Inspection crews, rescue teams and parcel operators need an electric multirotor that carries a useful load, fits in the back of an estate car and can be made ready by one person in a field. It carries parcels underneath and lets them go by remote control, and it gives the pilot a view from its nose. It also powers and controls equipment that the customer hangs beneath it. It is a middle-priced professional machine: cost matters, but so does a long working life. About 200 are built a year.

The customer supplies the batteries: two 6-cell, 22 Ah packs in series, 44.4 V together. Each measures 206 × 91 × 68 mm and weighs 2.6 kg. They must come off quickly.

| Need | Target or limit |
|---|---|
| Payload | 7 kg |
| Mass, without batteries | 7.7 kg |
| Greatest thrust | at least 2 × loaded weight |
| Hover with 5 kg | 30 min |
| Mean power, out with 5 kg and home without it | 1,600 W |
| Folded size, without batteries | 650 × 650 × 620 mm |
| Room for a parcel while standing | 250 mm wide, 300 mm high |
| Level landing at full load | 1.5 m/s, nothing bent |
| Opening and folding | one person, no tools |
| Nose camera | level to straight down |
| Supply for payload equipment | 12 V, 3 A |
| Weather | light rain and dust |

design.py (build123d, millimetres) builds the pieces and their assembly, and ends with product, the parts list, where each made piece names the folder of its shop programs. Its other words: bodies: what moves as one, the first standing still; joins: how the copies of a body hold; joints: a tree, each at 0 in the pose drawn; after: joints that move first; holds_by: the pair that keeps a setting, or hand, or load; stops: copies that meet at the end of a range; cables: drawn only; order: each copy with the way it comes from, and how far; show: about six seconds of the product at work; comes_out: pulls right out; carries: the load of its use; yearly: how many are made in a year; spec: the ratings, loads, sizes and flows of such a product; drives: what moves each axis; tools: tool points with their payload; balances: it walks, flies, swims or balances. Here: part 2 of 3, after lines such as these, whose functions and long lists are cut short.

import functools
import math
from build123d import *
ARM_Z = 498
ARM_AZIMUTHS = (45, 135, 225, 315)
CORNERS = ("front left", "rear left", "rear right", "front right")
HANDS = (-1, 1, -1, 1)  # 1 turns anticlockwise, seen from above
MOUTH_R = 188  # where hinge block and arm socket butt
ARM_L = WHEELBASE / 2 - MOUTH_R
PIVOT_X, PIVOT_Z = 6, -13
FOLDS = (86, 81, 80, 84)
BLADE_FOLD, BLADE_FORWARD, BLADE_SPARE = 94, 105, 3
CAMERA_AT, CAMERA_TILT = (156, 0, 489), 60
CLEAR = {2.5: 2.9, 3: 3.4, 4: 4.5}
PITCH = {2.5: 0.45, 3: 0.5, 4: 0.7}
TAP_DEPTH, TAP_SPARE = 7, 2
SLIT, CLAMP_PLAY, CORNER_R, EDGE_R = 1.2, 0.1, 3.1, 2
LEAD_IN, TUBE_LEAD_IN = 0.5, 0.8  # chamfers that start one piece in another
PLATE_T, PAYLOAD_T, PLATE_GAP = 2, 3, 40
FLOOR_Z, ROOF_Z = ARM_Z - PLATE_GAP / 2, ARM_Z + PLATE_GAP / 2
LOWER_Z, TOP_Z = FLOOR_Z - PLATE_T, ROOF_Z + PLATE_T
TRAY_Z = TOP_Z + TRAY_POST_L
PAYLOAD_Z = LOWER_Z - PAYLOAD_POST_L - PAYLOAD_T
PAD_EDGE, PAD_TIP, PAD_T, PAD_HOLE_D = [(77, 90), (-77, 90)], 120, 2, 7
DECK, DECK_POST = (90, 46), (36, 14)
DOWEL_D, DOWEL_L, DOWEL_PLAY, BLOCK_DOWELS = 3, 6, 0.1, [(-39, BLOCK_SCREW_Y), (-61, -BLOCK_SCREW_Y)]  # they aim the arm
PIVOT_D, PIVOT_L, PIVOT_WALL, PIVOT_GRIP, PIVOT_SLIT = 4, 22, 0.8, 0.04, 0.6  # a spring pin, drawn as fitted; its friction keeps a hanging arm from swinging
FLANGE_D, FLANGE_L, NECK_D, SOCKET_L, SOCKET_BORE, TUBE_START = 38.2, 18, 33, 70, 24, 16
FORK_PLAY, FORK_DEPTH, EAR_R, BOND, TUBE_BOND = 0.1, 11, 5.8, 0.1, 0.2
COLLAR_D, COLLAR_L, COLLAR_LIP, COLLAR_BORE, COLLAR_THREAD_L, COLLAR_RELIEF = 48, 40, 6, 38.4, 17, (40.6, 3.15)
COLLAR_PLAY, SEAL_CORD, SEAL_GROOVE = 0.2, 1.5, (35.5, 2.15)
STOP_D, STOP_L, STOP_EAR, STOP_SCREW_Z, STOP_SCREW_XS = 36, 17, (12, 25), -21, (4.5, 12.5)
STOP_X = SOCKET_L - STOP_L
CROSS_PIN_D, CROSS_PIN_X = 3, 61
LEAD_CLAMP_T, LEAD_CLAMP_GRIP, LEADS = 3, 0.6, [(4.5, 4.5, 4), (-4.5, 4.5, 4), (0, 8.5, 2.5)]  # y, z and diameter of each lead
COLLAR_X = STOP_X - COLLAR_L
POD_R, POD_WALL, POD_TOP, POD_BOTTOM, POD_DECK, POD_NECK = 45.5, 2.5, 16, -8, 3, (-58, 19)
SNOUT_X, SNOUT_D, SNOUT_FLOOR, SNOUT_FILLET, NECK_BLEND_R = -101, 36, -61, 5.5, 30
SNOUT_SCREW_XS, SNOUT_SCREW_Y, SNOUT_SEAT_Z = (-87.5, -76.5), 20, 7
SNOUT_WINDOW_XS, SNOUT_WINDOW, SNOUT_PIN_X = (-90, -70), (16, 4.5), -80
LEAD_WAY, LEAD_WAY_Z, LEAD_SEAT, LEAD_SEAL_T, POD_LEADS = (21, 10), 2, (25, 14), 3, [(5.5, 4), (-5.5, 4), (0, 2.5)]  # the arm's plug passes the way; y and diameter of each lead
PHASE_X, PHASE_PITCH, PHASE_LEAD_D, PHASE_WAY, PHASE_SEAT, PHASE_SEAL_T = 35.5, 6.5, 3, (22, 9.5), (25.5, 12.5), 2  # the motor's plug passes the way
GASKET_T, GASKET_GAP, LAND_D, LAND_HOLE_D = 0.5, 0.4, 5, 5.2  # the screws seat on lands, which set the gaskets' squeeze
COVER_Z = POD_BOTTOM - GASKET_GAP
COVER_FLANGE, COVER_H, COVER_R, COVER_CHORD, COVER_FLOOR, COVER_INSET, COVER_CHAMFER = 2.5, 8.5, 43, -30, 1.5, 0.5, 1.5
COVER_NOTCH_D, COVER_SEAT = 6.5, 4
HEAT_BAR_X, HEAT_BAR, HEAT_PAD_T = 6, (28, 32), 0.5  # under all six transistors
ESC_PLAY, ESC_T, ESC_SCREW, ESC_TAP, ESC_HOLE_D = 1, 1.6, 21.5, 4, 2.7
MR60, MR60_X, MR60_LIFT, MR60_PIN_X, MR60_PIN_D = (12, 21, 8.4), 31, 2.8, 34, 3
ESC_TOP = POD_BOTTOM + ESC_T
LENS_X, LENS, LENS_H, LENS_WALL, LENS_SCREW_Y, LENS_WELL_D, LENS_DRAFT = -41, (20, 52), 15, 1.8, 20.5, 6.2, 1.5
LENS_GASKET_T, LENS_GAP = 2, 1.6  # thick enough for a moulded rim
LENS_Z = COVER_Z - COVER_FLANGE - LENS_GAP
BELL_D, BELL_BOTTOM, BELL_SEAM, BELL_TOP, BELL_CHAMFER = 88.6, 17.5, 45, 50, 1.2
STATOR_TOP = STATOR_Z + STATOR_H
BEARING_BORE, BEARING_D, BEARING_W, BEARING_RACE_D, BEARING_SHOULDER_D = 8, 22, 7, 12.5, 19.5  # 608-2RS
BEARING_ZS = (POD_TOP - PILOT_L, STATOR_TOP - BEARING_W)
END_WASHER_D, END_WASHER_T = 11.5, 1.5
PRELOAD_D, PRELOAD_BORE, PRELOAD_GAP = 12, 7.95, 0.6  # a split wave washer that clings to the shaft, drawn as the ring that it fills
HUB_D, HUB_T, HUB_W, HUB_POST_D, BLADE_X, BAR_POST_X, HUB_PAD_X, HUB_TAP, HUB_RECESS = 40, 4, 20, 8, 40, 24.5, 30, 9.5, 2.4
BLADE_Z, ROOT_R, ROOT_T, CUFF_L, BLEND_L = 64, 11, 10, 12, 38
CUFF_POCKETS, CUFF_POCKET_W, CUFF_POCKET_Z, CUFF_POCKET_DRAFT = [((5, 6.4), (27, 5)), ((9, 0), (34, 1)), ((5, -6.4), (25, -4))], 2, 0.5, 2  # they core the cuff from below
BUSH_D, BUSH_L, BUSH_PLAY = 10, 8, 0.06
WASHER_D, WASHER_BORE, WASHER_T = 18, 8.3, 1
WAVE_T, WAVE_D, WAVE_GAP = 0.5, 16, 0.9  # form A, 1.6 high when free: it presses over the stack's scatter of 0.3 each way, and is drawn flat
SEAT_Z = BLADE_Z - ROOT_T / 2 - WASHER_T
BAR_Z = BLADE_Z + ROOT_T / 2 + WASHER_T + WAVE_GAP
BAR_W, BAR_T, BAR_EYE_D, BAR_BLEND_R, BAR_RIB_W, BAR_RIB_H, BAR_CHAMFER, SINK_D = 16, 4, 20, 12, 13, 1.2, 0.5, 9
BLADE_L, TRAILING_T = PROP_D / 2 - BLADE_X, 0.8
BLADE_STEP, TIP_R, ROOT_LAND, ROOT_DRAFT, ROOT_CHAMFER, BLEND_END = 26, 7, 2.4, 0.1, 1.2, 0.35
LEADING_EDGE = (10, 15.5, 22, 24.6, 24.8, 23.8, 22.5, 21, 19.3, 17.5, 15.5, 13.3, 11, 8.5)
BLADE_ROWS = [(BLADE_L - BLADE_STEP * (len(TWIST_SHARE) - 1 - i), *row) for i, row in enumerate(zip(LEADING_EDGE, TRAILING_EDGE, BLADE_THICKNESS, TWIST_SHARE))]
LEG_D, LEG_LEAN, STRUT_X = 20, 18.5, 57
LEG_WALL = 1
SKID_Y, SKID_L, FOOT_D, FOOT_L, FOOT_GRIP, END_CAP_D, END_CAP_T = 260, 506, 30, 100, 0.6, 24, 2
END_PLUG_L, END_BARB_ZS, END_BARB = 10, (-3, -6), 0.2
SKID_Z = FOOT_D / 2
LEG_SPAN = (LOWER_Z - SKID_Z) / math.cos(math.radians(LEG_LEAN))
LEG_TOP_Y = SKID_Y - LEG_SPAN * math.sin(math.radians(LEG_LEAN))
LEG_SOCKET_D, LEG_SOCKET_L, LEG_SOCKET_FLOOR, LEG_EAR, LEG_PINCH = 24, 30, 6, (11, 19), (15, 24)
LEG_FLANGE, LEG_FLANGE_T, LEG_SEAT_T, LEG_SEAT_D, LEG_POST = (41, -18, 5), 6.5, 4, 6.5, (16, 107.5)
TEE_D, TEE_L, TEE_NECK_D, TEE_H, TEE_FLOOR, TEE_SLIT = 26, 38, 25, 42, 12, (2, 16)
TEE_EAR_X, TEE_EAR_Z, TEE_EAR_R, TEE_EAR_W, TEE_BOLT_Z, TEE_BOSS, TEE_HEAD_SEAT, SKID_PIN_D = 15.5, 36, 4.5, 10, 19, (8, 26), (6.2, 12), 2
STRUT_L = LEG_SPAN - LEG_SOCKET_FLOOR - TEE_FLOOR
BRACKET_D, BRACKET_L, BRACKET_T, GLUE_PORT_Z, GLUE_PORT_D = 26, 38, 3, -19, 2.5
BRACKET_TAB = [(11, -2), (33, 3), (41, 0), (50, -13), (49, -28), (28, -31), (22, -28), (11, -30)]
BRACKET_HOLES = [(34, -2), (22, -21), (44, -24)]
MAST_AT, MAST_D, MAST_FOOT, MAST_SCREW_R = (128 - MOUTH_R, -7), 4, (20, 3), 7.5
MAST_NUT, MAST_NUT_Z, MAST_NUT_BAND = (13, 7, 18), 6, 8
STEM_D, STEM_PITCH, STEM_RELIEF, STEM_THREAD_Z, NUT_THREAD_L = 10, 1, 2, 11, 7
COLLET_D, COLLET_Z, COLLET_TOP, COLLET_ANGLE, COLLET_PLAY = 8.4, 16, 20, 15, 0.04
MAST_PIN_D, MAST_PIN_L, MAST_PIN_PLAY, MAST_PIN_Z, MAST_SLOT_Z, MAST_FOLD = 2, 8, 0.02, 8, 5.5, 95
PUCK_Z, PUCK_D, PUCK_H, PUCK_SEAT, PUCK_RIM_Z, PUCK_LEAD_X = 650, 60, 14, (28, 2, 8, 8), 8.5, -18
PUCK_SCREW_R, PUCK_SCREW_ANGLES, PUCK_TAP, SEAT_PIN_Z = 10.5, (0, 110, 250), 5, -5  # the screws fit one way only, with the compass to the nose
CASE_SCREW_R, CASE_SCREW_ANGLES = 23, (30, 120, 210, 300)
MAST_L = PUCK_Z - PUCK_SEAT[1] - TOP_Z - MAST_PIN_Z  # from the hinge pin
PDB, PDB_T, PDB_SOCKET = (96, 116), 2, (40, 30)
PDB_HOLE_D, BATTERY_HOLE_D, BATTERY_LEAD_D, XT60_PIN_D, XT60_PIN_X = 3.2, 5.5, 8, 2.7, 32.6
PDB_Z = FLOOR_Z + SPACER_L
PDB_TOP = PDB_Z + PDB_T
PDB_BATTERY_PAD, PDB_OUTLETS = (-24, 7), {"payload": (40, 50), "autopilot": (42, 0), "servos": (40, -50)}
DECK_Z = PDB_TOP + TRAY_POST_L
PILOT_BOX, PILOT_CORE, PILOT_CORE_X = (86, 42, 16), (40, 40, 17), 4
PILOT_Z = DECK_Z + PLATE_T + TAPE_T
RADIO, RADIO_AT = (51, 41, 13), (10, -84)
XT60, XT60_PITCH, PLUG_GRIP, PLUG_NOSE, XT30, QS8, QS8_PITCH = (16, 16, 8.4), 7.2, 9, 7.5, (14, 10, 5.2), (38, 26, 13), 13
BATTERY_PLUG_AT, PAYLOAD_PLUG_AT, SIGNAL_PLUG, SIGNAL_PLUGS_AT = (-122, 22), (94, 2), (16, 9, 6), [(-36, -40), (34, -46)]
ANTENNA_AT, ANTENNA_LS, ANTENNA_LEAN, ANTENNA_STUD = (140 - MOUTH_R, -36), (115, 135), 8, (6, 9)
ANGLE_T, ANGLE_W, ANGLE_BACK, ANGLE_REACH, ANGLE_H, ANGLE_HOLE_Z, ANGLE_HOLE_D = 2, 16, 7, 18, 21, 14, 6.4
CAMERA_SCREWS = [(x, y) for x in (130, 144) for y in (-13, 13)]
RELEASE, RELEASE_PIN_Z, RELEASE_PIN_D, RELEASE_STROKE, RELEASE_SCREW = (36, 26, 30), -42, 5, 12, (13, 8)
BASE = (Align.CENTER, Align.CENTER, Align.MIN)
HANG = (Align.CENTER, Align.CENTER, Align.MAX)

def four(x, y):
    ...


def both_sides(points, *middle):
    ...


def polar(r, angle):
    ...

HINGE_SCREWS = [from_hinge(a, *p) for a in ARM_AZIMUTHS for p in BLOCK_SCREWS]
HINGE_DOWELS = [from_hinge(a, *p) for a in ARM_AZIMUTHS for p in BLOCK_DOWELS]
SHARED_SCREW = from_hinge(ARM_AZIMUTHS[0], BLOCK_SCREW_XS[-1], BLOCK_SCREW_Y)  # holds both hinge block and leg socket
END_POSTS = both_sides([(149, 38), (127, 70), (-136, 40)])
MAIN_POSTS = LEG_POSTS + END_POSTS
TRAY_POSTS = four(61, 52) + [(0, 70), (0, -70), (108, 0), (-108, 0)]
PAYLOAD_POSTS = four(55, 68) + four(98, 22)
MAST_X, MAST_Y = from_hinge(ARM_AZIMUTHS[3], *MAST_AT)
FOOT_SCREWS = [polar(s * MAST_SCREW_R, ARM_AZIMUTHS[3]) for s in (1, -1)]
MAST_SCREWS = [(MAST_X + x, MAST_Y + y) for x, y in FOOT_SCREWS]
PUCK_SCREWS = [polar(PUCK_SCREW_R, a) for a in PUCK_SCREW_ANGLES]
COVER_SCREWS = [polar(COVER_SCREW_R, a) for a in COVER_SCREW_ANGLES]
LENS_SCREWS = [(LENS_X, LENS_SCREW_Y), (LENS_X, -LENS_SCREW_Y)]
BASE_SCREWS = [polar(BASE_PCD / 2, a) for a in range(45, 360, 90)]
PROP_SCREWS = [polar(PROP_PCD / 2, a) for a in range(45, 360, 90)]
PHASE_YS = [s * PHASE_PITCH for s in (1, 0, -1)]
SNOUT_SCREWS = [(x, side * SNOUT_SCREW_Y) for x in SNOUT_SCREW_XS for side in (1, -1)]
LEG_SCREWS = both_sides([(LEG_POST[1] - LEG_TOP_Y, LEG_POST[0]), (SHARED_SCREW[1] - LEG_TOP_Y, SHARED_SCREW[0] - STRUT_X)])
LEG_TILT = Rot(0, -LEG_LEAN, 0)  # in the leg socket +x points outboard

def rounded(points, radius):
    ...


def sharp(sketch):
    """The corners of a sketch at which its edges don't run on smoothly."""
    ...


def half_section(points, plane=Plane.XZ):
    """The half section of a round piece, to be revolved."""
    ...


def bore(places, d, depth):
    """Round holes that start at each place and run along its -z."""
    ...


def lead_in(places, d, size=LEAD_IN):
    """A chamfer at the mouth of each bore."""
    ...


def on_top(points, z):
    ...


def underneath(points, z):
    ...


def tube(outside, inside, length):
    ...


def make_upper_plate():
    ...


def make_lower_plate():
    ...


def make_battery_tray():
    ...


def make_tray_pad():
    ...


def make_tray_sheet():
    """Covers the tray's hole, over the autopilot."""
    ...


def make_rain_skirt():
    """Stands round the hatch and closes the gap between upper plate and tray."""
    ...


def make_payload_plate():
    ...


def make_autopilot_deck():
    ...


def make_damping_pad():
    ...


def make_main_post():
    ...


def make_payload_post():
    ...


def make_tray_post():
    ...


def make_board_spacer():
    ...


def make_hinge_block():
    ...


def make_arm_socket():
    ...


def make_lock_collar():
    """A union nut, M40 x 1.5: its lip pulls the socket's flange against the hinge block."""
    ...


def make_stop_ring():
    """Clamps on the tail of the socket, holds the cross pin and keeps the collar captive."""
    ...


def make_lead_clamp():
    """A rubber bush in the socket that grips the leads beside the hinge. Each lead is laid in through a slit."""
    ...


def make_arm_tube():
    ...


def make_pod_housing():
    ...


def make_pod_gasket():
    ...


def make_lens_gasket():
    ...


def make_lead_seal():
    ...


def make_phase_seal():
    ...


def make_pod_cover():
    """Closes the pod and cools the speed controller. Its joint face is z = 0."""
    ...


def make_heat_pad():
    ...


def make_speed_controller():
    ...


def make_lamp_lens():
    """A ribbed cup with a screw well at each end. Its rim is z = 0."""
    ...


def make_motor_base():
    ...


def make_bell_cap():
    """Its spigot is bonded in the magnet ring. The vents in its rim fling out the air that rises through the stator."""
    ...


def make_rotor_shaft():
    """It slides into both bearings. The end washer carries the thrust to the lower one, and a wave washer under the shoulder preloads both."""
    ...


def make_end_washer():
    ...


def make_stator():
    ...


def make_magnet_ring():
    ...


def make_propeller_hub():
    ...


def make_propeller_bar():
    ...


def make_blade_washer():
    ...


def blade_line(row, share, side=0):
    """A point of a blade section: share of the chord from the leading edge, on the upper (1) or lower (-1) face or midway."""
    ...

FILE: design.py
def blade_section(row):
    shares = (0.02, 0.08, 0.2, 0.35, 0.55, 0.78, 1)
    points = [*[blade_line(row, s, 1) for s in reversed(shares)], blade_line(row, 0), *[blade_line(row, s, -1) for s in shares]]
    steps = [-math.sqrt(s) for s in reversed(shares)] + [0] + [math.sqrt(s) for s in shares]
    skin = Edge.make_spline(points, parameters=steps)
    return Face(Wire([skin, Edge.make_line(points[-1], points[0])]))


def cuff_pockets():
    with BuildPart() as pockets:
        with BuildSketch(Plane.XY.offset(CUFF_POCKET_Z)):
            for start, end in CUFF_POCKETS:
                SlotCenterPoint((Vector(start) + Vector(end)) / 2, end, CUFF_POCKET_W)
        extrude(amount=-ROOT_T, taper=-CUFF_POCKET_DRAFT)
    return pockets.part


@functools.cache
def make_ccw_blade():
    """At 4095 rpm it pulls 1.75 kN and bends with 2 N m: 26 MPa beside the bush, 34 in the neck."""
    flank = [(ROOT_R - ROOT_CHAMFER, ROOT_T / 2), (ROOT_R - ROOT_DRAFT, ROOT_T / 2 - ROOT_CHAMFER), (ROOT_R, ROOT_LAND / 2)]
    side = both_sides(flank)
    cuff = side + [(-y, -z) for y, z in side]
    with BuildPart() as blade:
        loft([blade_section(row) for row in BLADE_ROWS])
        with BuildSketch():  # rounds the tip
            with Locations((BLADE_L, 0)):
                Rectangle(2 * TIP_R, 6 * TIP_R)
            with Locations((BLADE_L - TIP_R - 0.2, 0)):
                Ellipse(TIP_R, LEADING_EDGE[-1] + 1, mode=Mode.SUBTRACT)
        extrude(amount=ROOT_T, both=True, mode=Mode.SUBTRACT)
        # the eye, and a square cuff that tapers away into the blade
        revolve(half_section([(0, ROOT_T / 2), *side, (0, -ROOT_T / 2)], Plane.YZ), Axis.Z, 180)
        middle = blade_line(BLADE_ROWS[1], 0.5).Z
        loft([half_section(cuff, Plane.YZ), half_section(cuff, Plane.YZ.offset(CUFF_L)), half_section([(BLEND_END * y, BLEND_END * z + middle) for y, z in cuff], Plane.YZ.offset(BLEND_L))], ruled=True)
        add(cuff_pockets(), mode=Mode.SUBTRACT)
        bore([Pos(0, 0, ROOT_T)], BUSH_D + BOND, 2 * ROOT_T)
    return blade.part


def make_cw_blade():
    with BuildPart() as blade:
        add(make_ccw_blade())
        mirror(about=Plane.XZ, mode=Mode.REPLACE)
    return blade.part


# ---- Landing gear
def make_leg_socket():
    """Its face under the lower plate is z = 0, with the strut's axis through the origin."""
    along, (ear_w, ear_r), (length, inner, outer) = Plane(LEG_TILT), LEG_EAR, LEG_FLANGE
    with BuildPart() as socket:
        with BuildSketch(along.offset(LEG_SOCKET_L / 2)) as sleeve:
            Circle(LEG_SOCKET_D / 2)
            Rectangle(ear_r, ear_w, align=(Align.MIN, Align.CENTER))
            fillet(sleeve.vertices().group_by(Axis.X)[-1], EDGE_R)
            fillet(sharp(sleeve), CORNER_R)
        extrude(amount=-1.5 * LEG_SOCKET_L)
        with BuildSketch(along.offset(LEG_SOCKET_L / 2)) as flange:
            with Locations(((inner + outer + 3) / 2, 0)):
                RectangleRounded(outer + 3 - inner, length, 4)
            Circle(LEG_SOCKET_D / 2)
            fillet(sharp(flange), CORNER_R)
        extrude(amount=-LEG_SOCKET_L / 2 - LEG_FLANGE_T)
        split(bisect_by=Plane.XY, keep=Keep.BOTTOM)
        mouth = LEG_TILT * Pos(0, 0, -LEG_SOCKET_L) * Rot(180, 0, 0)
        bore([mouth], LEG_D + CLAMP_PLAY, LEG_SOCKET_L - LEG_SOCKET_FLOOR)
        lead_in([mouth], LEG_D + CLAMP_PLAY, TUBE_LEAD_IN)
        with Locations(LEG_TILT * Pos(LEG_D / 2 - 1 + ear_r, 0, 0)):
            Box(2 * ear_r, SLIT, 3 * LEG_SOCKET_L, mode=Mode.SUBTRACT)
        pinch = LEG_TILT * Pos(LEG_PINCH[0], ear_w / 2, -LEG_PINCH[1]) * Rot(-90, 0, 0)
        bore([pinch], 3, ear_w)
        bore([pinch], CLEAR[3], ear_w / 2)
        bore([pinch * Pos(0, 0, 5)], 6, 5.5)
        bore(on_top(LEG_SCREWS, 0), CLEAR[3], LEG_SEAT_T)
        bore(on_top(LEG_SCREWS, -LEG_SEAT_T), LEG_SEAT_D, 12)
    return socket.part


def make_strut():
    with BuildPart() as strut:
        add(tube(LEG_D, LEG_D - 2 * LEG_WALL, STRUT_L))
        bore([Pos(0, LEG_D / 2, TEE_BOLT_Z - TEE_FLOOR) * Rot(-90, 0, 0)], CLEAR[3], LEG_D)
    return strut.part


def make_skid():
    with BuildPart() as skid:
        with BuildSketch(Plane.YZ):
            Circle(LEG_D / 2)
            Circle(LEG_D / 2 - LEG_WALL, mode=Mode.SUBTRACT)
        extrude(amount=SKID_L / 2, both=True)
        bore([Pos(x, LEG_D / 2, 0) * Rot(-90, 0, 0) for x in (STRUT_X, -STRUT_X)], SKID_PIN_D + BOND, LEG_D)
    return skid.part


def tee_body():
    with BuildPart() as tee:
        Cylinder(TEE_D / 2, TEE_L, rotation=(0, 90, 0))
        Cylinder(TEE_NECK_D / 2, TEE_H, align=BASE)
        with BuildSketch(Plane.XZ):
            with Locations((0, TEE_EAR_Z)):
                SlotCenterToCenter(2 * TEE_EAR_X, 2 * TEE_EAR_R)
        extrude(amount=TEE_EAR_W / 2, both=True, taper=2)
        with BuildSketch(Plane.XZ):
            Polygon((-TEE_L / 2 + 1, TEE_D / 2 - 2), (TEE_L / 2 - 1, TEE_D / 2 - 2), (TEE_L / 2 - 1, TEE_D / 2), (TEE_NECK_D / 2 - 1, TEE_D - 4), (1 - TEE_NECK_D / 2, TEE_D - 4), (-TEE_L / 2 + 1, TEE_D / 2), align=None)
        extrude(amount=1.8, both=True, taper=2)
        with BuildSketch(Plane.XZ):
            with Locations((0, TEE_BOLT_Z)):
                Circle(TEE_BOSS[0] / 2 + 0.4)
        extrude(amount=TEE_BOSS[1] / 2, both=True, taper=2)
    return tee.part


def make_skid_tee():
    with BuildPart() as tee:
        add(tee_body())
        Cylinder((LEG_D + TUBE_BOND) / 2, TEE_L, rotation=(0, 90, 0), mode=Mode.SUBTRACT)
        bore([Pos(0, 0, TEE_H)], LEG_D + 2 * CLAMP_PLAY, TEE_H - TEE_FLOOR)
        lead_in([Rot(0, s * 90, 0) * Pos(0, 0, TEE_L / 2) for s in (1, -1)], LEG_D + TUBE_BOND, TUBE_LEAD_IN)
        lead_in([Pos(0, 0, TEE_H)], LEG_D + 2 * CLAMP_PLAY, TUBE_LEAD_IN)
        with Locations((0, 0, TEE_H)):
            Box(2 * TEE_L, *TEE_SLIT, align=HANG, mode=Mode.SUBTRACT)
        bore([Pos(x, TEE_D, z) * Rot(-90, 0, 0) for x, z in ((TEE_EAR_X, TEE_EAR_Z), (-TEE_EAR_X, TEE_EAR_Z), (0, TEE_BOLT_Z))], CLEAR[3], 2 * TEE_D)
        bore([Pos(0, TEE_HEAD_SEAT[1], TEE_BOLT_Z) * Rot(90, 0, 0)], TEE_HEAD_SEAT[0], TEE_D)
        bore([Pos(0, TEE_D, 0) * Rot(-90, 0, 0)], SKID_PIN_D + BOND, 2 * TEE_D)
    return tee.part


def make_foot_sleeve():
    return tube(FOOT_D, LEG_D - FOOT_GRIP, FOOT_L)


def make_end_cap():
    plug = (LEG_D - 2 * LEG_WALL + FOOT_GRIP) / 2 - END_BARB / 2
    with BuildPart() as cap:
        revolve(half_section([(0, END_CAP_T), (END_CAP_D / 2 - 0.8, END_CAP_T), (END_CAP_D / 2, END_CAP_T - 0.8), (END_CAP_D / 2, 0), (plug, 0), (plug - 0.1, 1 - END_PLUG_L), (plug - 0.7, -END_PLUG_L),
                              (plug - END_CAP_T, -END_PLUG_L), (plug - END_CAP_T - 0.2, 0), (0, 0)]), Axis.Z)
        for z in END_BARB_ZS:
            revolve(half_section([(plug - 0.3, z + 1), (plug + END_BARB, z), (plug - 0.3, z - 2)]), Axis.Z)
    return cap.part


def make_strut_bracket():
    """An accessory mount on each rear strut; its tab points inboard, to -x."""
    with BuildPart() as bracket:
        Cylinder(BRACKET_D / 2, BRACKET_L, align=HANG)
        extrude(Plane.XZ * rounded([(-x, z) for x, z in reversed(BRACKET_TAB)], 2.5), BRACKET_T / 2, both=True)
        bore([Pos()], LEG_D + 0.3, BRACKET_L)
        bore([Pos(-x, BRACKET_T, z) * Rot(-90, 0, 0) for x, z in BRACKET_HOLES], CLEAR[3], 2 * BRACKET_T)
        bore([Pos(BRACKET_D / 2, 0, GLUE_PORT_Z) * Rot(0, 90, 0)], GLUE_PORT_D, BRACKET_D / 2)
    return bracket.part


# ---- Mast: it folds toward -y. Two pins and the puck's screws keep the compass's heading
def collet_r(z):
    """The radius of the cone that foot and nut share, at a height above the plate."""
    return COLLET_D / 2 - (z - COLLET_Z) * math.tan(math.radians(COLLET_ANGLE))


def across(z):
    """The start of a pin hole that runs along x."""
    return Pos(STEM_D, 0, z) * Rot(0, 90, 0)


def make_mast_foot():
    """A slotted stem, M10 x 1. The mast stands against the back of the slot, and the nut closes the two coned cheeks on it."""
    (d, t), r, slot = MAST_FOOT, STEM_D / 2, MAST_D + COLLET_PLAY
    with BuildPart() as foot:
        revolve(half_section([(0, 0), (d / 2, 0), (d / 2, t), (r - 0.7, t), (r - 0.7, t + STEM_RELIEF), (r, t + STEM_RELIEF), (r, STEM_THREAD_Z - 0.8), (COLLET_D / 2, STEM_THREAD_Z), (COLLET_D / 2, COLLET_Z),
                              (collet_r(COLLET_TOP), COLLET_TOP), (0, COLLET_TOP)]), Axis.Z)
        for floor, y in ((MAST_SLOT_Z, -r), (STEM_THREAD_Z, 0)):
            with BuildSketch(Plane.XY.offset(floor)):
                with Locations((0, y)):
                    SlotCenterToCenter(STEM_D, slot, rotation=90)
            extrude(amount=COLLET_TOP, mode=Mode.SUBTRACT)
        bore([across(MAST_PIN_Z)], MAST_PIN_D, 2 * STEM_D)
        bore(on_top(FOOT_SCREWS, t), CLEAR[2.5], t)
    return foot.part


def make_mast_nut():
    """Loose on the mast: screwed down it clamps, slid up it lets the mast fold."""
    (d, tip_d, h), core, hole = MAST_NUT, (STEM_D - STEM_PITCH) / 2, (MAST_D + BOND) / 2
    cone_start, cone_end = COLLET_Z - (core - COLLET_D / 2) / math.tan(math.radians(COLLET_ANGLE)), COLLET_TOP + 1.5
    with BuildPart() as nut:
        with BuildSketch(Plane.XZ):
            with BuildLine():
                Polyline((tip_d / 2, h), (hole, h), (hole, cone_end - MAST_NUT_Z), (collet_r(cone_end), cone_end - MAST_NUT_Z), (core, cone_start - MAST_NUT_Z), (core, NUT_THREAD_L), (STEM_D / 2, NUT_THREAD_L),
                         (STEM_D / 2, 0), (d / 2 - 0.4, 0), (d / 2, 0.4), (d / 2, MAST_NUT_BAND))
                TangentArc((d / 2, MAST_NUT_BAND), (tip_d / 2, h), tangent=(0, 1))
            make_face()
        revolve(axis=Axis.Z)
    return nut.part


def make_mast():
    with BuildPart() as mast:
        Cylinder(MAST_D / 2, MAST_L, align=BASE)
        Sphere(MAST_D / 2)
        bore([across(0), across(MAST_L + PUCK_SEAT[1] + SEAT_PIN_Z)], MAST_PIN_D + MAST_PIN_PLAY, 2 * STEM_D)
    return mast.part


def make_puck_seat():
    d, t, boss_d, h = PUCK_SEAT
    with BuildPart() as seat:
        revolve(half_section([(0, 0), (d / 2, 0), (d / 2, -t), (boss_d / 2, -t), (boss_d / 2, 0.5 - h), (boss_d / 2 - 0.5, -h), (0, -h)]), Axis.Z)
        bore(underneath([(0, 0)], -h), MAST_D + BOND, h - t)
        bore([across(SEAT_PIN_Z)], MAST_PIN_D, 2 * STEM_D)
        bore(on_top(PUCK_SCREWS, 0), CLEAR[2.5], t)
    return seat.part


# ---- Electrics
def make_distribution_board():
    with BuildPart() as board:
        with BuildSketch():
            RectangleRounded(*PDB, 3)
        extrude(amount=PDB_T)
        bore(on_top(four(*DECK_POST), PDB_T), PDB_HOLE_D, PDB_T)
        bore(on_top(both_sides([PDB_BATTERY_PAD]), PDB_T), BATTERY_HOLE_D, PDB_T)
        bore(on_top([p for side in (1, -1) for p in four(XT60_PIN_X, PDB_SOCKET[1] + side * XT60_PITCH / 2)], PDB_T), XT60_PIN_D, PDB_T)
    return board.part


def make_antenna_bracket():
    with BuildPart() as bracket:
        with BuildSketch(Plane.XZ) as section:
            Polygon((-ANGLE_BACK, 0), (ANGLE_REACH, 0), (ANGLE_REACH, ANGLE_H), (ANGLE_REACH - ANGLE_T, ANGLE_H), (ANGLE_REACH - ANGLE_T, ANGLE_T), (-ANGLE_BACK, ANGLE_T), align=None)
            fillet(section.vertices().sort_by_distance((ANGLE_REACH, 0))[0], 2 * ANGLE_T)
            fillet(section.vertices().sort_by_distance((ANGLE_REACH - ANGLE_T, ANGLE_T))[0], ANGLE_T)
        extrude(amount=ANGLE_W / 2, both=True)
        bore([Pos(0, 0, ANGLE_T), Pos(ANGLE_REACH, 0, ANGLE_HOLE_Z) * Rot(0, 90, 0)], ANGLE_HOLE_D, ANGLE_T)
    return bracket.part


def case(size, radius=2.0):
    with BuildPart() as box:
        with BuildSketch():
            RectangleRounded(*size[:2], radius)
        extrude(amount=size[2])
        chamfer(box.edges().group_by(Axis.Z)[-1], radius / 3)
    return box.part


def make_autopilot():
    with BuildPart() as pilot:
        add(case(PILOT_BOX, 3))
        with Locations((PILOT_CORE_X, 0, PILOT_BOX[2])):
            add(case(PILOT_CORE, 3))
    return pilot.part


def antenna(length, lean):
    with BuildPart() as rod:
        Cylinder(ANTENNA_STUD[0] / 2, ANTENNA_STUD[1], align=BASE)
        Cylinder(5, 14, align=HANG)
        with Locations((0, 0, -14)):
            Sphere(4.9)
        with Locations(Pos(0, 0, -14) * Rot(lean, 0, 0)):
            Cone(3.6, 4.7, length - 17, align=HANG)
            with Locations((0, 0, 17 - length)):
                Sphere(3.55)
    return rod.part


def make_satellite_puck():
    with BuildPart() as puck:
        with BuildSketch(Plane.XZ):
            with BuildLine():
                r = PUCK_D / 2
                Line((0, 0), (0.66 * r, 0))
                ThreePointArc((0.66 * r, 0), (0.86 * r, 3), (r - 1, PUCK_RIM_Z - 1.5))
                # a rim band between the seams of the two shells
                Polyline((r - 1, PUCK_RIM_Z - 1.5), (r - 1.6, PUCK_RIM_Z - 1), (r, PUCK_RIM_Z - 1), (r, PUCK_RIM_Z + 1), (r - 1.4, PUCK_RIM_Z + 1), (r - 1, PUCK_RIM_Z + 1.5))
                ThreePointArc((r - 1, PUCK_RIM_Z + 1.5), (0.89 * r, 11.2), (0.8 * r, 12))
                ThreePointArc((0.8 * r, 12), (0.4 * r, 13.5), (0, PUCK_H))
                Line((0, PUCK_H), (0, 0))
            make_face()
        revolve(axis=Axis.Z)
        with Locations((PUCK_LEAD_X, 0, 2)):
            Cylinder(3.2, 9, align=HANG)
        wells = underneath([polar(CASE_SCREW_R, a) for a in CASE_SCREW_ANGLES], 0)
        bore([p * Pos(0, 0, 1) for p in wells], 5.4, 4.5)
        with Locations(*[p * Pos(0, 0, -3.5) for p in wells]):
            add(screw("ISO7380", 2.5, 3))
        bore(underneath(PUCK_SCREWS, 0), 2.5, PUCK_TAP)
    return puck.part


def make_camera_mount():
    """Base, arm and tilt motor of the nose camera, about its tilt axis."""
    top = ROOF_Z - CAMERA_AT[2]
    with BuildPart() as mount:
        with Locations((-21, 0, top)):
            Box(26, 36, 12, align=HANG)
        with BuildSketch(Plane.XZ.offset(-18)):
            Polygon((-24, top - 6), (-9, top - 6), (8, 5), (-6, -7), align=None)
        extrude(amount=5)
        with Locations((0, 14.5, 0)):
            Cylinder(11, 11, rotation=(90, 0, 0))
        bore([Pos(0, 9, 0) * Rot(90, 0, 0)], 6, 6)
        bore(on_top([(x - CAMERA_AT[0], y) for x, y in CAMERA_SCREWS], top), 3, TAP_DEPTH)
    return mount.part


def make_camera_head():
    """It looks along +x."""
    with BuildPart() as head:
        with Locations((0, -6.5, 0)):
            Cylinder(12, 29, rotation=(90, 0, 0))
        with Locations(Pos(0, -5, 0) * Rot(0, 90, 0)):
            Cylinder(11.8, 30, align=BASE)
        chamfer(head.edges().group_by(Axis.X)[-1], 1.5)
        bore([Pos(30, -5, 0) * Rot(0, 90, 0)], 14, 2)
        with Locations((0, 11.4, 0)):
            Cylinder(2.97, 6.9, rotation=(90, 0, 0))
    return head.part


def make_release_case():
    with BuildPart() as unit:
        with BuildSketch():
            RectangleRounded(*RELEASE[:2], 2)
        extrude(amount=-RELEASE[2])
        with BuildSketch(Plane.YZ.offset(-RELEASE[0] / 2)):
            with Locations((0, RELEASE_PIN_Z + 10)):
                SlotCenterToCenter(20, 14, rotation=90)
        extrude(amount=RELEASE[0] - 4)
        with Locations((4, 0, -RELEASE[2])):
            Box(8, RELEASE[1], RELEASE[2], align=HANG, mode=Mode.SUBTRACT)
        bore([Pos(12, 0, RELEASE_PIN_Z) * Rot(0, 90, 0)], RELEASE_PIN_D + 0.1, 16.5 + RELEASE_STROKE)
        bore(on_top(four(*RELEASE_SCREW), 0), 3, TAP_DEPTH)
    return unit.part


def make_release_pin():
    with BuildPart() as pin:
        with Locations(Pos(3.5, 0, RELEASE_PIN_Z) * Rot(0, 90, 0)):
            Cylinder(RELEASE_PIN_D / 2, 16)
    return pin.part


def plug_key(size, grow):
    """The keyed nose of a plug."""
    y, z = size[1] / 2 - 1.5 + grow, size[2] / 2 - 1.2 + grow
    return Plane.YZ * Pos(0, size[2] / 2) * rounded([(-y, -z), (y - 2, -z), (y, 2 - z), (y, z - 2), (y - 2, z), (-y, z)], 0.5)


def make_power_socket():
    with BuildPart() as socket:
        Box(*XT60, align=BASE)
        extrude(Pos(XT60[0] / 2, 0, 0) * plug_key(XT60, 0), PLUG_NOSE + 0.5, dir=(-1, 0, 0), mode=Mode.SUBTRACT)
    return socket.part

def keyed_plug(size, radius):
    """In the coordinates of its socket, whose mouth faces +x."""
    with BuildPart() as plug:
        with BuildSketch(Plane.YZ.offset(size[0] / 2)):
            RectangleRounded(*size[1:], radius, align=(Align.CENTER, Align.MIN))
        extrude(amount=PLUG_GRIP)
        extrude(Pos(size[0] / 2, 0, 0) * plug_key(size, 0.02), PLUG_NOSE, dir=(-1, 0, 0))
    return plug.part


def make_phase_socket():
    """It stands on a foot and three pins, so that its plug passes over the transistors."""
    with BuildPart() as socket:
        Box(*MR60, align=BASE)
        extrude(Pos(MR60[0] / 2, 0, 0) * plug_key(MR60, 0), PLUG_NOSE + 0.5, dir=(-1, 0, 0), mode=Mode.SUBTRACT)
        with Locations((MR60_X - MR60_PIN_X, 0, 0)):
            Box(2 * MR60_PIN_D, MR60[1], MR60_LIFT, align=HANG)
            with Locations(*[(0, y) for y in PHASE_YS]):
                Cylinder(MR60_PIN_D / 2 - 0.1, MR60_LIFT + ESC_T + 1, align=HANG)
    return socket.part


def two_pole_plug(size, pitch):
    with BuildPart() as plug:
        Box(*size, align=BASE)
        chamfer(plug.edges().filter_by(Axis.X).group_by(Axis.Y)[-1], size[2] / 4)
        bore([Pos(size[0] / 2, s * pitch / 2, size[2] / 2) * Rot(0, 90, 0) for s in (1, -1)], 0.42 * pitch, size[0] / 2)
    return plug.part


# ---- Standard parts
HEADS = {"ISO4762": {2.5: (4.5, 2.5, 2), 3: (5.5, 3, 2.5), 4: (7, 4, 3)}, "ISO7380": {2.5: (4.7, 1.4, 1.5), 3: (5.7, 1.65, 2), 4: (7.6, 2.2, 2.5)}}


def screw(standard, d, length):
    with BuildPart() as piece:
        Cylinder(d / 2, length, align=HANG)
        if standard == "ISO10642":
            Cone(d / 2, 1.12 * d, 0.62 * d, align=HANG)
            top, key = 0, 0.625 * d
        elif standard == "ISO4026":
            top, key = 0, d / 2
        else:
            head, top, key = HEADS[standard][d]
            crown = [(head / 2, 0.9 * top), (0.45 * head, top)] if standard == "ISO4762" else [(head / 2, 0.15 * top), (0.455 * head, 0.4 * top), (0.22 * head, top)]
            revolve(half_section([(0, 0), (head / 2, 0), *crown, (0, top)]), Axis.Z)
        with BuildSketch(Plane.XY.offset(top)):
            RegularPolygon(key / 2, 6, major_radius=False)
        extrude(amount=-0.4 * d, mode=Mode.SUBTRACT)
    return piece.part


def nut(d, flats, height, collar=0.0):
    with BuildPart() as piece:
        with BuildSketch():
            RegularPolygon(flats / 2, 6, major_radius=False)
        extrude(amount=height)
        if collar:
            Cylinder(0.47 * flats, height + collar, align=BASE)
        Hole(d / 2)
    return piece.part


def dowel(d, length):
    with BuildPart() as pin:
        Cylinder(d / 2, length, align=BASE)
        chamfer(pin.edges().filter_by(GeomType.CIRCLE), d / 10)
    return pin.part


def make_pivot_pin():
    with BuildPart() as pin:
        add(dowel(PIVOT_D + PIVOT_GRIP, PIVOT_L))
        Hole(PIVOT_D / 2 - PIVOT_WALL)
        Box(PIVOT_D, PIVOT_SLIT, PIVOT_L, align=(Align.MIN, Align.CENTER, Align.MIN), mode=Mode.SUBTRACT)
    return pin.part


def o_ring(inside, cord):
    with BuildPart() as ring:
        Torus((inside + cord) / 2, cord / 2)
    return ring.part


# ---- Frames of the links
HINGES = [Rot(0, 0, a) * Pos(MOUTH_R, 0, ARM_Z) for a in ARM_AZIMUTHS]
ARMS = [h * Pos(PIVOT_X, 0, PIVOT_Z) * Rot(0, f, 0) * Pos(-PIVOT_X, 0, -PIVOT_Z) for h, f in zip(HINGES, FOLDS)]
PODS = [a * Pos(ARM_L, 0, 0) for a in ARMS]
ROTORS = [p * Rot(0, 0, 90) for p in PODS]
BLADES = [r * Pos(s * BLADE_X, 0, BLADE_Z) * Rot(0, 0, 90 + s * (BLADE_FOLD - 90)) for r in ROTORS for s in (1, -1)]
LEGS = [Pos(x, y, LOWER_Z) * Rot(0, 0, math.copysign(90, y)) for x, y in four(STRUT_X, LEG_TOP_Y)]
TEES = [leg * LEG_TILT * Pos(0, 0, -LEG_SPAN) * Rot(0, 0, -90) for leg in LEGS]  # their +y points outboard
SKIDS = [Pos(0, s * SKID_Y, SKID_Z) * Rot(0, 0, 90 - 90 * s) * Rot(LEG_LEAN, 0, 0) for s in (1, -1)]
SKID_ENDS = [skid * Rot(0, s * 90, 0) * Pos(0, 0, SKID_L / 2) for skid in SKIDS for s in (1, -1)]
BRACKETS = [leg * LEG_TILT * Pos(0, 0, -LEG_SOCKET_L) for leg in LEGS[1:3]]
MAST, PUCK = Pos(MAST_X, MAST_Y, TOP_Z), Pos(MAST_X, MAST_Y, PUCK_Z)
PHASE_SOCKETS = [p * Pos(MR60_X, 0, ESC_TOP + MR60_LIFT) * Rot(0, 0, 180) for p in PODS]
ANGLE = HINGES[2] * Pos(*ANTENNA_AT, FLOOR_Z - ARM_Z)
SOCKETS = [Pos(x, y, PDB_TOP) * Rot(0, 0, 0 if x > 0 else 180) for x, y in four(*PDB_SOCKET)]
FLIP, SIDEWAYS = Rot(180, 0, 0), Rot(-90, 0, 0)


def each(frames, *places):
    return [f * p for f in frames for p in places or [Pos()]]


LEG_BOLTS = each(LEGS, *underneath(LEG_SCREWS, -LEG_SEAT_T))
PLAIN_HINGE_SCREWS = [p for p in HINGE_SCREWS if math.dist((abs(p[0]), abs(p[1])), SHARED_SCREW) > 1]
TEE_EARS = [(TEE_EAR_X, TEE_EAR_Z), (-TEE_EAR_X, TEE_EAR_Z)]
BLACK, CARBON, STEEL = "black anodised", "#2b2b2f anodised", "stainless steel"


def made(folder, material, finish):
    return {"folder": folder, "material": material, "finish": finish}


def unit(name, finish, grams, **more):
    return {"bought": name, "finish": finish, "grams": grams, **more}


def female(points, z, d=3, depth=TAP_DEPTH):
    return [{"male": False, "d": d, "pitch": PITCH[d], "from": [x, y, z], "to": [x, y, z - depth]} for x, y in points]


# Where each copy stands
AT = {
    "Lower plate": [Pos(0, 0, LOWER_Z)],
    "Upper plate": [Pos(0, 0, ROOF_Z)],
    "Battery tray": [Pos(0, 0, TRAY_Z)],
    "Tray pad": [Pos(0, 0, TRAY_Z + PLATE_T)],
    "Tray sheet": [Pos(0, 0, TRAY_Z + PLATE_T + PAD_T)],
    "Rain skirt": [Pos(0, 0, TOP_Z)],
    "Payload plate": [Pos(0, 0, PAYLOAD_Z)],
    "Autopilot deck": [Pos(0, 0, DECK_Z)],
    "Damping pad": [Pos(0, 0, DECK_Z + PLATE_T)],
    "Main post": on_top(MAIN_POSTS, FLOOR_Z),
    "Payload post": on_top(PAYLOAD_POSTS, PAYLOAD_Z + PAYLOAD_T),
    "Tray post": on_top(TRAY_POSTS, TOP_Z) + on_top(four(*DECK_POST), PDB_TOP),
    "Board spacer": on_top(four(*DECK_POST), FLOOR_Z),
    "Hinge block": HINGES,
    "Block dowel": on_top(HINGE_DOWELS, LOWER_Z),
    "Arm socket": ARMS,
    "Lock collar": each(ARMS, Pos(COLLAR_X, 0, 0)),
    "Collar seal": each(ARMS, Pos(STOP_X - COLLAR_LIP / 2, 0, 0) * Rot(0, 90, 0)),
    "Stop ring": each(ARMS, Pos(STOP_X, 0, 0)),
    "Arm tube": ARMS,
    "Lead clamp": each(ARMS, Pos(TUBE_START - LEAD_CLAMP_T, 0, 0) * Rot(0, 90, 0)),
    "Lead seal": each(PODS, Pos(SNOUT_FLOOR, 0, LEAD_WAY_Z) * Rot(0, 90, 0)),
    "Phase seal": each(PODS, Pos(PHASE_X, 0, POD_TOP - POD_DECK)),
    "Pivot pin": each(ARMS, Pos(PIVOT_X, -PIVOT_L / 2, PIVOT_Z) * SIDEWAYS),
    "Cross pin": each(ARMS, Pos(CROSS_PIN_X, -STOP_D / 2, 0) * SIDEWAYS),
    "Ring screw": each(ARMS, *[Pos(STOP_X + x, STOP_EAR[0] / 2 - 1, STOP_SCREW_Z) * SIDEWAYS for x in STOP_SCREW_XS]),
    "Pod housing": PODS,
    "Pod gasket": each(PODS, Pos(0, 0, COVER_Z - (GASKET_T - GASKET_GAP) / 2)),
    "Pod cover": each(PODS, Pos(0, 0, COVER_Z)),
    "Heat pad": each(PODS, Pos(HEAT_BAR_X, 0, COVER_Z)),
    "Speed controller": each(PODS, Pos(0, 0, POD_BOTTOM)),
    "Phase socket": PHASE_SOCKETS,
    "Phase plug": PHASE_SOCKETS,
    "Lens gasket": each(PODS, Pos(0, 0, LENS_Z - (LENS_GASKET_T - LENS_GAP) / 2)),
    "Lamp lens": each(PODS, Pos(LENS_X, 0, LENS_Z)),
    "Board screw": each(PODS, *on_top(four(ESC_SCREW, ESC_SCREW), ESC_TOP)),
    "Cover screw": each(PODS, *underneath(COVER_SCREWS, COVER_Z - COVER_SEAT)),
    "Lens screw": each(PODS, *underneath(LENS_SCREWS, LENS_Z - COVER_FLANGE)),
    "Clamp screw": each(PODS, *on_top(SNOUT_SCREWS, SNOUT_SEAT_Z)),
    "Twist screw": each(PODS, *underneath([(SNOUT_PIN_X, 0)], -SNOUT_D / 2)),
    "Motor screw": each(PODS, *underneath(BASE_SCREWS, POD_TOP - POD_DECK)),
    "Motor base": PODS,
    "Stator": PODS,
    "Bearing outer ring": each(PODS, *[Pos(0, 0, z) for z in BEARING_ZS]),
    "Bearing inner ring": each(PODS, *[Pos(0, 0, z) for z in BEARING_ZS]),
    "Preload washer": each(PODS, Pos(0, 0, STATOR_TOP)),
    "End washer": each(PODS, Pos(0, 0, BEARING_ZS[0] - END_WASHER_T)),
    "Shaft screw": each(PODS, Pos(0, 0, BEARING_ZS[0] - END_WASHER_T) * FLIP),
    "Rotor shaft": ROTORS,
    "Bell cap": ROTORS,
    "Magnet ring": ROTORS,
    "Propeller hub": ROTORS,
    "Propeller bar": each(ROTORS, Pos(0, 0, BAR_Z)),
    "Hub screw": each(ROTORS, *on_top(PROP_SCREWS, BELL_TOP + HUB_T)),
    "Bar screw": each(ROTORS, *on_top([(BAR_POST_X, 0), (-BAR_POST_X, 0)], BAR_Z + BAR_T)),
    "Blade bolt": each(ROTORS, *on_top([(BLADE_X, 0), (-BLADE_X, 0)], BAR_Z + BAR_T)),
    "Blade washer": each(BLADES, Pos(0, 0, SEAT_Z - BLADE_Z), Pos(0, 0, ROOT_T / 2)),
    "Blade bush": each(BLADES, Pos(0, 0, -BUSH_L / 2)),
    "Wave washer": each(BLADES, Pos(0, 0, ROOT_T / 2 + WASHER_T)),
    "CCW blade": [b for i, b in enumerate(BLADES) if HANDS[i // 2] > 0],
    "CW blade": [b for i, b in enumerate(BLADES) if HANDS[i // 2] < 0],
    "Leg socket": LEGS,
    "Strut": each(TEES, Pos(0, 0, TEE_FLOOR)),
    "Skid tee": TEES,
    "Skid": SKIDS,
    "Foot sleeve": each(SKID_ENDS, Pos(0, 0, -FOOT_L)),
    "End cap": SKID_ENDS,
    "Strut bracket": BRACKETS,
    "Leg screw": LEG_BOLTS,
    "Pinch screw": each(LEGS, LEG_TILT * Pos(LEG_PINCH[0], LEG_EAR[0] / 2 - 0.5, -LEG_PINCH[1]) * SIDEWAYS),
    "Tee screw": each(TEES, *[Pos(x, TEE_EAR_W / 2, z) * SIDEWAYS for x, z in TEE_EARS]),
    "Tee bolt": each(TEES, Pos(0, TEE_HEAD_SEAT[1], TEE_BOLT_Z) * SIDEWAYS),
    "Tee nut": each(TEES, *[Pos(x, -TEE_EAR_W / 2, z) * Rot(90, 0, 0) for x, z in TEE_EARS], Pos(0, -TEE_BOSS[1] / 2, TEE_BOLT_Z) * Rot(90, 0, 0)),
    "Skid pin": each(TEES, Pos(0, 1 - TEE_D / 2, 0) * SIDEWAYS),
    "Block screw": underneath(PLAIN_HINGE_SCREWS, LOWER_Z) + on_top(HINGE_SCREWS, TOP_Z),
    "Post screw": (underneath(END_POSTS, LOWER_Z) + on_top(PAYLOAD_POSTS, FLOOR_Z) + underneath(PAYLOAD_POSTS, PAYLOAD_Z) + on_top(four(*RELEASE_SCREW), PAYLOAD_Z + PAYLOAD_T)
                   + on_top(four(*DECK_POST), DECK_Z + PLATE_T) + underneath(TRAY_POSTS, ROOF_Z) + on_top(CAMERA_SCREWS + MAIN_POSTS, TOP_Z)),
    "Tray screw": on_top(TRAY_POSTS, TRAY_Z + PLATE_T),
    "Stack screw": underneath(four(*DECK_POST), LOWER_Z),
    "Mast foot": [MAST],
    "Mast screw": on_top(MAST_SCREWS, TOP_Z + MAST_FOOT[1]),
    "Mast screw nut": underneath(MAST_SCREWS, ROOF_Z),
    "Mast nut": [MAST * Pos(0, 0, MAST_NUT_Z)],
    "Mast": [MAST * Pos(0, 0, MAST_PIN_Z)],
    "Mast pin": each([MAST * Pos(0, 0, MAST_PIN_Z), PUCK * Pos(0, 0, SEAT_PIN_Z)], Rot(0, 90, 0) * Pos(0, 0, -MAST_PIN_L / 2)),
    "Puck seat": [PUCK],
    "Puck screw": each([PUCK], *underneath(PUCK_SCREWS, -PUCK_SEAT[1])),
    "Satellite puck": [PUCK],
    "Distribution board": [Pos(0, 0, PDB_Z)],
    "Power socket": SOCKETS,
    "Power plug": SOCKETS,
    "Battery plug": [Pos(*p, FLOOR_Z) * Rot(0, 0, 180) for p in both_sides([BATTERY_PLUG_AT])],
    "Payload plug": [Pos(*PAYLOAD_PLUG_AT, PAYLOAD_Z + PAYLOAD_T)],
    "Signal plug": on_top(SIGNAL_PLUGS_AT, PAYLOAD_Z + PAYLOAD_T),
    "Autopilot": [Pos(0, 0, PILOT_Z)],
    "Radio": [Pos(*RADIO_AT, FLOOR_Z)],
    "Antenna bracket": [ANGLE],
    "Aft antenna": [ANGLE * Pos(ANGLE_REACH, 0, ANGLE_HOLE_Z) * Rot(0, -90, 0)],
    "Lower antenna": [Pos(ANGLE.position.X, ANGLE.position.Y, LOWER_Z)],
    "Antenna nut": [ANGLE * Pos(0, 0, ANGLE_T), ANGLE * Pos(ANGLE_REACH - ANGLE_T, 0, ANGLE_HOLE_Z) * Rot(0, -90, 0)],
    "Camera mount": [Pos(CAMERA_AT)],
    "Camera head": [Pos(CAMERA_AT) * Rot(0, CAMERA_TILT, 0)],
    "Release case": [Pos(0, 0, PAYLOAD_Z)],
    "Release pin": [Pos(0, 0, PAYLOAD_Z)],
}


def copies(name, shape):
    return [place * shape for place in AT[name]]


if __name__ == "__main__":
    assembly = Compound(children=[
        *copies("Lower plate", make_lower_plate()),  # Lower plate
        *copies("Upper plate", make_upper_plate()),  # Upper plate
        *copies("Battery tray", make_battery_tray()),  # Battery tray
        *copies("Tray pad", make_tray_pad()),  # Tray pad
        *copies("Tray sheet", make_tray_sheet()),  # Tray sheet
        *copies("Rain skirt", make_rain_skirt()),  # Rain skirt
        *copies("Payload plate", make_payload_plate()),  # Payload plate
        *copies("Autopilot deck", make_autopilot_deck()),  # Autopilot deck
        *copies("Damping pad", make_damping_pad()),  # Damping pad
        *copies("Main post", make_main_post()),  # Main post
        *copies("Payload post", make_payload_post()),  # Payload post
        *copies("Tray post", make_tray_post()),  # Tray post
        *copies("Board spacer", make_board_spacer()),  # Board spacer
        *copies("Hinge block", make_hinge_block()),  # Hinge block
        *copies("Block dowel", dowel(DOWEL_D, DOWEL_L)),  # Block dowel
        *copies("Arm socket", make_arm_socket()),  # Arm socket
        *copies("Lock collar", make_lock_collar()),  # Lock collar
        *copies("Collar seal", o_ring(NECK_D, SEAL_CORD)),  # Collar seal
        *copies("Stop ring", make_stop_ring()),  # Stop ring
        *copies("Arm tube", make_arm_tube()),  # Arm tube
        *copies("Lead clamp", make_lead_clamp()),  # Lead clamp
        *copies("Lead seal", make_lead_seal()),  # Lead seal
        *copies("Phase seal", make_phase_seal()),  # Phase seal
        *copies("Pivot pin", make_pivot_pin()),  # Pivot pin
        *copies("Cross pin", dowel(CROSS_PIN_D, STOP_D)),  # Cross pin
        *copies("Ring screw", screw("ISO4762", 3, 10)),  # Ring screw
        *copies("Pod housing", make_pod_housing()),  # Pod housing
        *copies("Pod gasket", make_pod_gasket()),  # Pod gasket
        *copies("Pod cover", make_pod_cover()),  # Pod cover
        *copies("Heat pad", make_heat_pad()),  # Heat pad
        *copies("Speed controller", make_speed_controller()),  # Speed controller
        *copies("Phase socket", make_phase_socket()),  # Phase socket
        *copies("Phase plug", keyed_plug(MR60, 4)),  # Phase plug
        *copies("Lens gasket", make_lens_gasket()),  # Lens gasket
        *copies("Lamp lens", make_lamp_lens()),  # Lamp lens
        *copies("Board screw", screw("ISO4762", 2.5, 5)),  # Board screw
        *copies("Cover screw", screw("ISO4762", 3, 10)),  # Cover screw
        *copies("Lens screw", screw("ISO4762", 3, 12)),  # Lens screw
        *copies("Clamp screw", screw("ISO4762", 3, 14)),  # Clamp screw
        *copies("Twist screw", screw("ISO4026", 3, 5)),  # Twist screw
        *copies("Motor screw", screw("ISO7380", 4, 10)),  # Motor screw
        *copies("Motor base", make_motor_base()),  # Motor base
        *copies("Stator", make_stator()),  # Stator
        *copies("Bearing outer ring", tube(BEARING_D, BEARING_RACE_D + 0.2, BEARING_W)),  # Bearing outer ring
        *copies("Bearing inner ring", tube(BEARING_RACE_D, BEARING_BORE, BEARING_W)),  # Bearing inner ring
        *copies("Preload washer", tube(PRELOAD_D, PRELOAD_BORE, PRELOAD_GAP)),  # Preload washer
        *copies("End washer", make_end_washer()),  # End washer
        *copies("Shaft screw", screw("ISO7380", 4, 8)),  # Shaft screw
        *copies("Rotor shaft", make_rotor_shaft()),  # Rotor shaft
        *copies("Bell cap", make_bell_cap()),  # Bell cap
        *copies("Magnet ring", make_magnet_ring()),  # Magnet ring
        *copies("Propeller hub", make_propeller_hub()),  # Propeller hub
        *copies("Propeller bar", make_propeller_bar()),  # Propeller bar
        *copies("Hub screw", screw("ISO4762", 3, 10)),  # Hub screw
        *copies("Bar screw", screw("ISO4762", 4, 12)),  # Bar screw
        *copies("Blade bolt", screw("ISO10642", 4, 12)),  # Blade bolt
        *copies("Blade washer", make_blade_washer()),  # Blade washer
        *copies("Blade bush", tube(BUSH_D, HUB_POST_D + BUSH_PLAY, BUSH_L)),  # Blade bush
        *copies("Wave washer", tube(WAVE_D, HUB_POST_D + 0.4, WAVE_T)),  # Wave washer
        *copies("CCW blade", make_ccw_blade()),  # CCW blade
        *copies("CW blade", make_cw_blade()),  # CW blade
        *copies("Leg socket", make_leg_socket()),  # Leg socket
        *copies("Strut", make_strut()),  # Strut
        *copies("Skid tee", make_skid_tee()),  # Skid tee
        *copies("Skid", make_skid()),  # Skid
        *copies("Foot sleeve", make_foot_sleeve()),  # Foot sleeve
        *copies("End cap", make_end_cap()),  # End cap
        *copies("Strut bracket", make_strut_bracket()),  # Strut bracket
        *copies("Leg screw", screw("ISO4762", 3, 12)),  # Leg screw
        *copies("Pinch screw", screw("ISO4762", 3, 10)),  # Pinch screw
        *copies("Tee screw", screw("ISO7380", 3, 16)),  # Tee screw
        *copies("Tee bolt", screw("ISO7380", 3, 30)),  # Tee bolt
        *copies("Tee nut", nut(3, 5.5, 2.4, 1.6)),  # Tee nut
        *copies("Skid pin", dowel(SKID_PIN_D, TEE_D - 2)),  # Skid pin
        *copies("Block screw", screw("ISO4762", 3, 8)),  # Block screw
        *copies("Post screw", screw("ISO7380", 3, 8)),  # Post screw
        *copies("Tray screw", screw("ISO7380", 3, 8)),  # Tray screw
        *copies("Stack screw", screw("ISO7380", 3, 14)),  # Stack screw
        *copies("Mast foot", make_mast_foot()),  # Mast foot
        *copies("Mast screw", screw("ISO4762", 2.5, 8)),  # Mast screw
        *copies("Mast screw nut", nut(2.5, 5, 2)),  # Mast screw nut
        *copies("Mast nut", make_mast_nut()),  # Mast nut
        *copies("Mast", make_mast()),  # Mast
        *copies("Mast pin", dowel(MAST_PIN_D, MAST_PIN_L)),  # Mast pin
        *copies("Puck seat", make_puck_seat()),  # Puck seat
        *copies("Puck screw", screw("ISO7380", 2.5, 6)),  # Puck screw
        *copies("Satellite puck", make_satellite_puck()),  # Satellite puck
        *copies("Distribution board", make_distribution_board()),  # Distribution board
        *copies("Power socket", make_power_socket()),  # Power socket
        *copies("Power plug", keyed_plug(XT60, 1)),  # Power plug
        *copies("Battery plug", two_pole_plug(QS8, QS8_PITCH)),  # Battery plug
        *copies("Payload plug", two_pole_plug(XT30, 5)),  # Payload plug
        *copies("Signal plug", case(SIGNAL_PLUG, 1)),  # Signal plug
        *copies("Autopilot", make_autopilot()),  # Autopilot
        *copies("Radio", case(RADIO)),  # Radio
        *copies("Antenna bracket", make_antenna_bracket()),  # Antenna bracket
        *copies("Aft antenna", antenna(ANTENNA_LS[0], 0)),  # Aft antenna
        *copies("Lower antenna", antenna(ANTENNA_LS[1], ANTENNA_LEAN)),  # Lower antenna
        *copies("Antenna nut", nut(6, 10, 3.2)),  # Antenna nut
        *copies("Camera mount", make_camera_mount()),  # Camera mount
        *copies("Camera head", make_camera_head()),  # Camera head
        *copies("Release case", make_release_case()),  # Release case
        *copies("Release pin", make_release_pin()),  # Release pin
    ])


def names(piece, part=0, parts=1):
    """The copies of a piece that belong to one of several like groups."""
    count = len(AT[piece]) // parts
    return [f"{piece}-{i + 1}" for i in range(part * count, (part + 1) * count)]


def of(k, *pieces):
    """The copies on arm or leg k."""
    return [copy for piece in pieces for copy in names(piece, k, 4)]


def one(k, piece):
    return of(k, piece)[0]


def blade_name(k, i):
    return f"{'CCW' if HANDS[k] > 0 else 'CW'} blade-{2 * (k // 2) + i + 1}"


def place_of(copy):
    piece, _, number = copy.rpartition("-")
    return AT[piece][int(number) - 1]


def point(frame, x=0.0, y=0.0, z=0.0):
    return [round(v, 4) for v in (frame * Pos(x, y, z)).position]


def way(frame, x=0.0, y=0.0, z=0.0):
    return [round(v, 6) for v in ((frame * Pos(x, y, z)).position - frame.position).normalized()]


def put(what, frame=Pos(), side=(0, 0, 1), travel=40):
    return {"put": [what] if isinstance(what, str) else what, "from": way(frame, *side), "travel": travel}


def driven(screws, travel=25):
    """Screws, nuts and pins go in along their own axes."""
    ways = {}
    for copy in screws:
        ways.setdefault(tuple(round(v, 4) + 0.0 for v in way(place_of(copy), z=1)), []).append(copy)
    return [put(some, place_of(some[0]), travel=travel) for some in ways.values()]


def group(name, *steps):
    return {"group": name, "steps": list(steps)}


def near(piece, points, z):
    return [c for c in names(piece) if any(math.dist(tuple(place_of(c).position), (x, y, z)) < 0.01 for x, y in points)]


def cable(d, finish, *stations):
    return {"d": d, "finish": finish, "through": [[body, point(frame, *at), way(frame, *heading)] for body, frame, at, heading in stations]}


def lead(d, finish, *stations):
    return cable(d, finish, *[("frame", Pos(), at, heading) for at, heading in stations])


UP, DOWN, OUT, IN, LEFT, RIGHT = (0, 0, 1), (0, 0, -1), (1, 0, 0), (-1, 0, 0), (0, 1, 0), (0, -1, 0)
RED_WIRE, BLACK_WIRE = "#c8241c rubber", "black rubber"
ALU, ALU_HARD, STAINLESS = "aluminium 6061-T6", "aluminium 7075-T6", "stainless steel 303"


def arm_steps(k):
    """The arm's leads are soldered to the bare controller, with their plug on. The motor's plug goes through the deck and is put in while the cover hangs below the pod;
    then the arm's leads are drawn out through clamp, tube and socket, and the slit seal and lead clamp are pushed in round them."""
    pod, arm, corner = PODS[k], ARMS[k], CORNERS[k]
    outer, inner = of(k, "Bearing outer ring"), of(k, "Bearing inner ring")
    return [
        group(f"{corner} bell", {"put": of(k, "Bell cap")}, put(of(k, "Rotor shaft"), pod, UP, 45), put(of(k, "Magnet ring"), pod, DOWN), put(of(k, "Preload washer"), pod, DOWN)),
        group(f"{corner} motor", {"put": of(k, "Motor base")}, put([outer[0], inner[0]], pod, DOWN), put([outer[1], inner[1]], pod), put(of(k, "Stator"), pod),
              put(f"@{corner} bell", pod, UP, 50), put(of(k, "End washer"), pod, DOWN), *driven(of(k, "Shaft screw"))),
        group(f"{corner} board", {"put": of(k, "Speed controller")}, put(of(k, "Phase socket"), pod)),
        group(f"{corner} controller", {"put": of(k, "Pod cover")}, put(of(k, "Heat pad"), pod), put(f"@{corner} board", pod), *driven(of(k, "Board screw")), put(of(k, "Phase plug"), pod, IN, 10)),
        group(f"{corner} pod", {"put": of(k, "Pod housing")}, put(f"@{corner} motor", pod), *driven(of(k, "Motor screw"), 40), put(of(k, "Phase seal"), pod, DOWN), put(of(k, "Pod gasket"), pod, DOWN), put(f"@{corner} controller", pod, DOWN),
              put(of(k, "Lens gasket"), pod, DOWN), put(of(k, "Lamp lens"), pod, DOWN), *driven(of(k, "Cover screw", "Lens screw")), put(of(k, "Lead seal"), pod, IN, 55)),
        group(f"{corner} collar", {"put": of(k, "Lock collar")}, put(of(k, "Collar seal"), arm, OUT, 15)),
        group(f"{corner} arm", {"put": of(k, "Arm socket")}, put(f"@{corner} collar", arm, OUT, 80), put(of(k, "Stop ring"), arm, OUT), put(of(k, "Arm tube"), arm, OUT, 80), *driven(of(k, "Cross pin"), 45),
              *driven(of(k, "Ring screw")), put(f"@{corner} pod", arm, OUT, 60), *driven(of(k, "Twist screw", "Clamp screw")), put(of(k, "Lead clamp"), arm, IN, 25))]


def propeller_steps(k):
    pod, washers, blades = PODS[k], of(k, "Blade washer"), [f"{CORNERS[k]} blade {i + 1}" for i in (0, 1)]
    return [*[group(blades[i], {"put": [blade_name(k, i)]}, put(of(k, "Blade bush")[i], pod, UP, 15)) for i in (0, 1)],
            put(of(k, "Propeller hub"), pod), *driven(of(k, "Hub screw")), put(washers[::2], pod), *[put(f"@{blade}", pod) for blade in blades], put(washers[1::2], pod), put(of(k, "Wave washer"), pod),
            put(of(k, "Propeller bar"), pod), *driven(of(k, "Blade bolt", "Bar screw"))]


def skid_steps(s):
    legs, skid = (2 * s, 2 * s + 1), SKIDS[s]
    steps = [{"put": [f"Skid-{s + 1}"]}]
    for k in legs:
        outward = (math.copysign(1, TEES[k].position.X), 0, 0)
        steps += [put(of(k, "Skid tee"), side=outward, travel=240), *driven(of(k, "Skid pin"), 35), put(of(k, "Strut"), skid), *driven(of(k, "Tee bolt", "Tee screw"), 40), *driven(of(k, "Tee nut"))]
    steps += [put(f"Strut bracket-{s + 1}", skid, UP, 80)]
    for k in legs:
        steps += [put(of(k, "Foot sleeve"), SKID_ENDS[k], UP, 120), put(of(k, "End cap"), SKID_ENDS[k])]
    return [group(f"skid {s + 1}", *steps), put(f"@skid {s + 1}", skid, DOWN), *driven([one(k, "Pinch screw") for k in legs])]
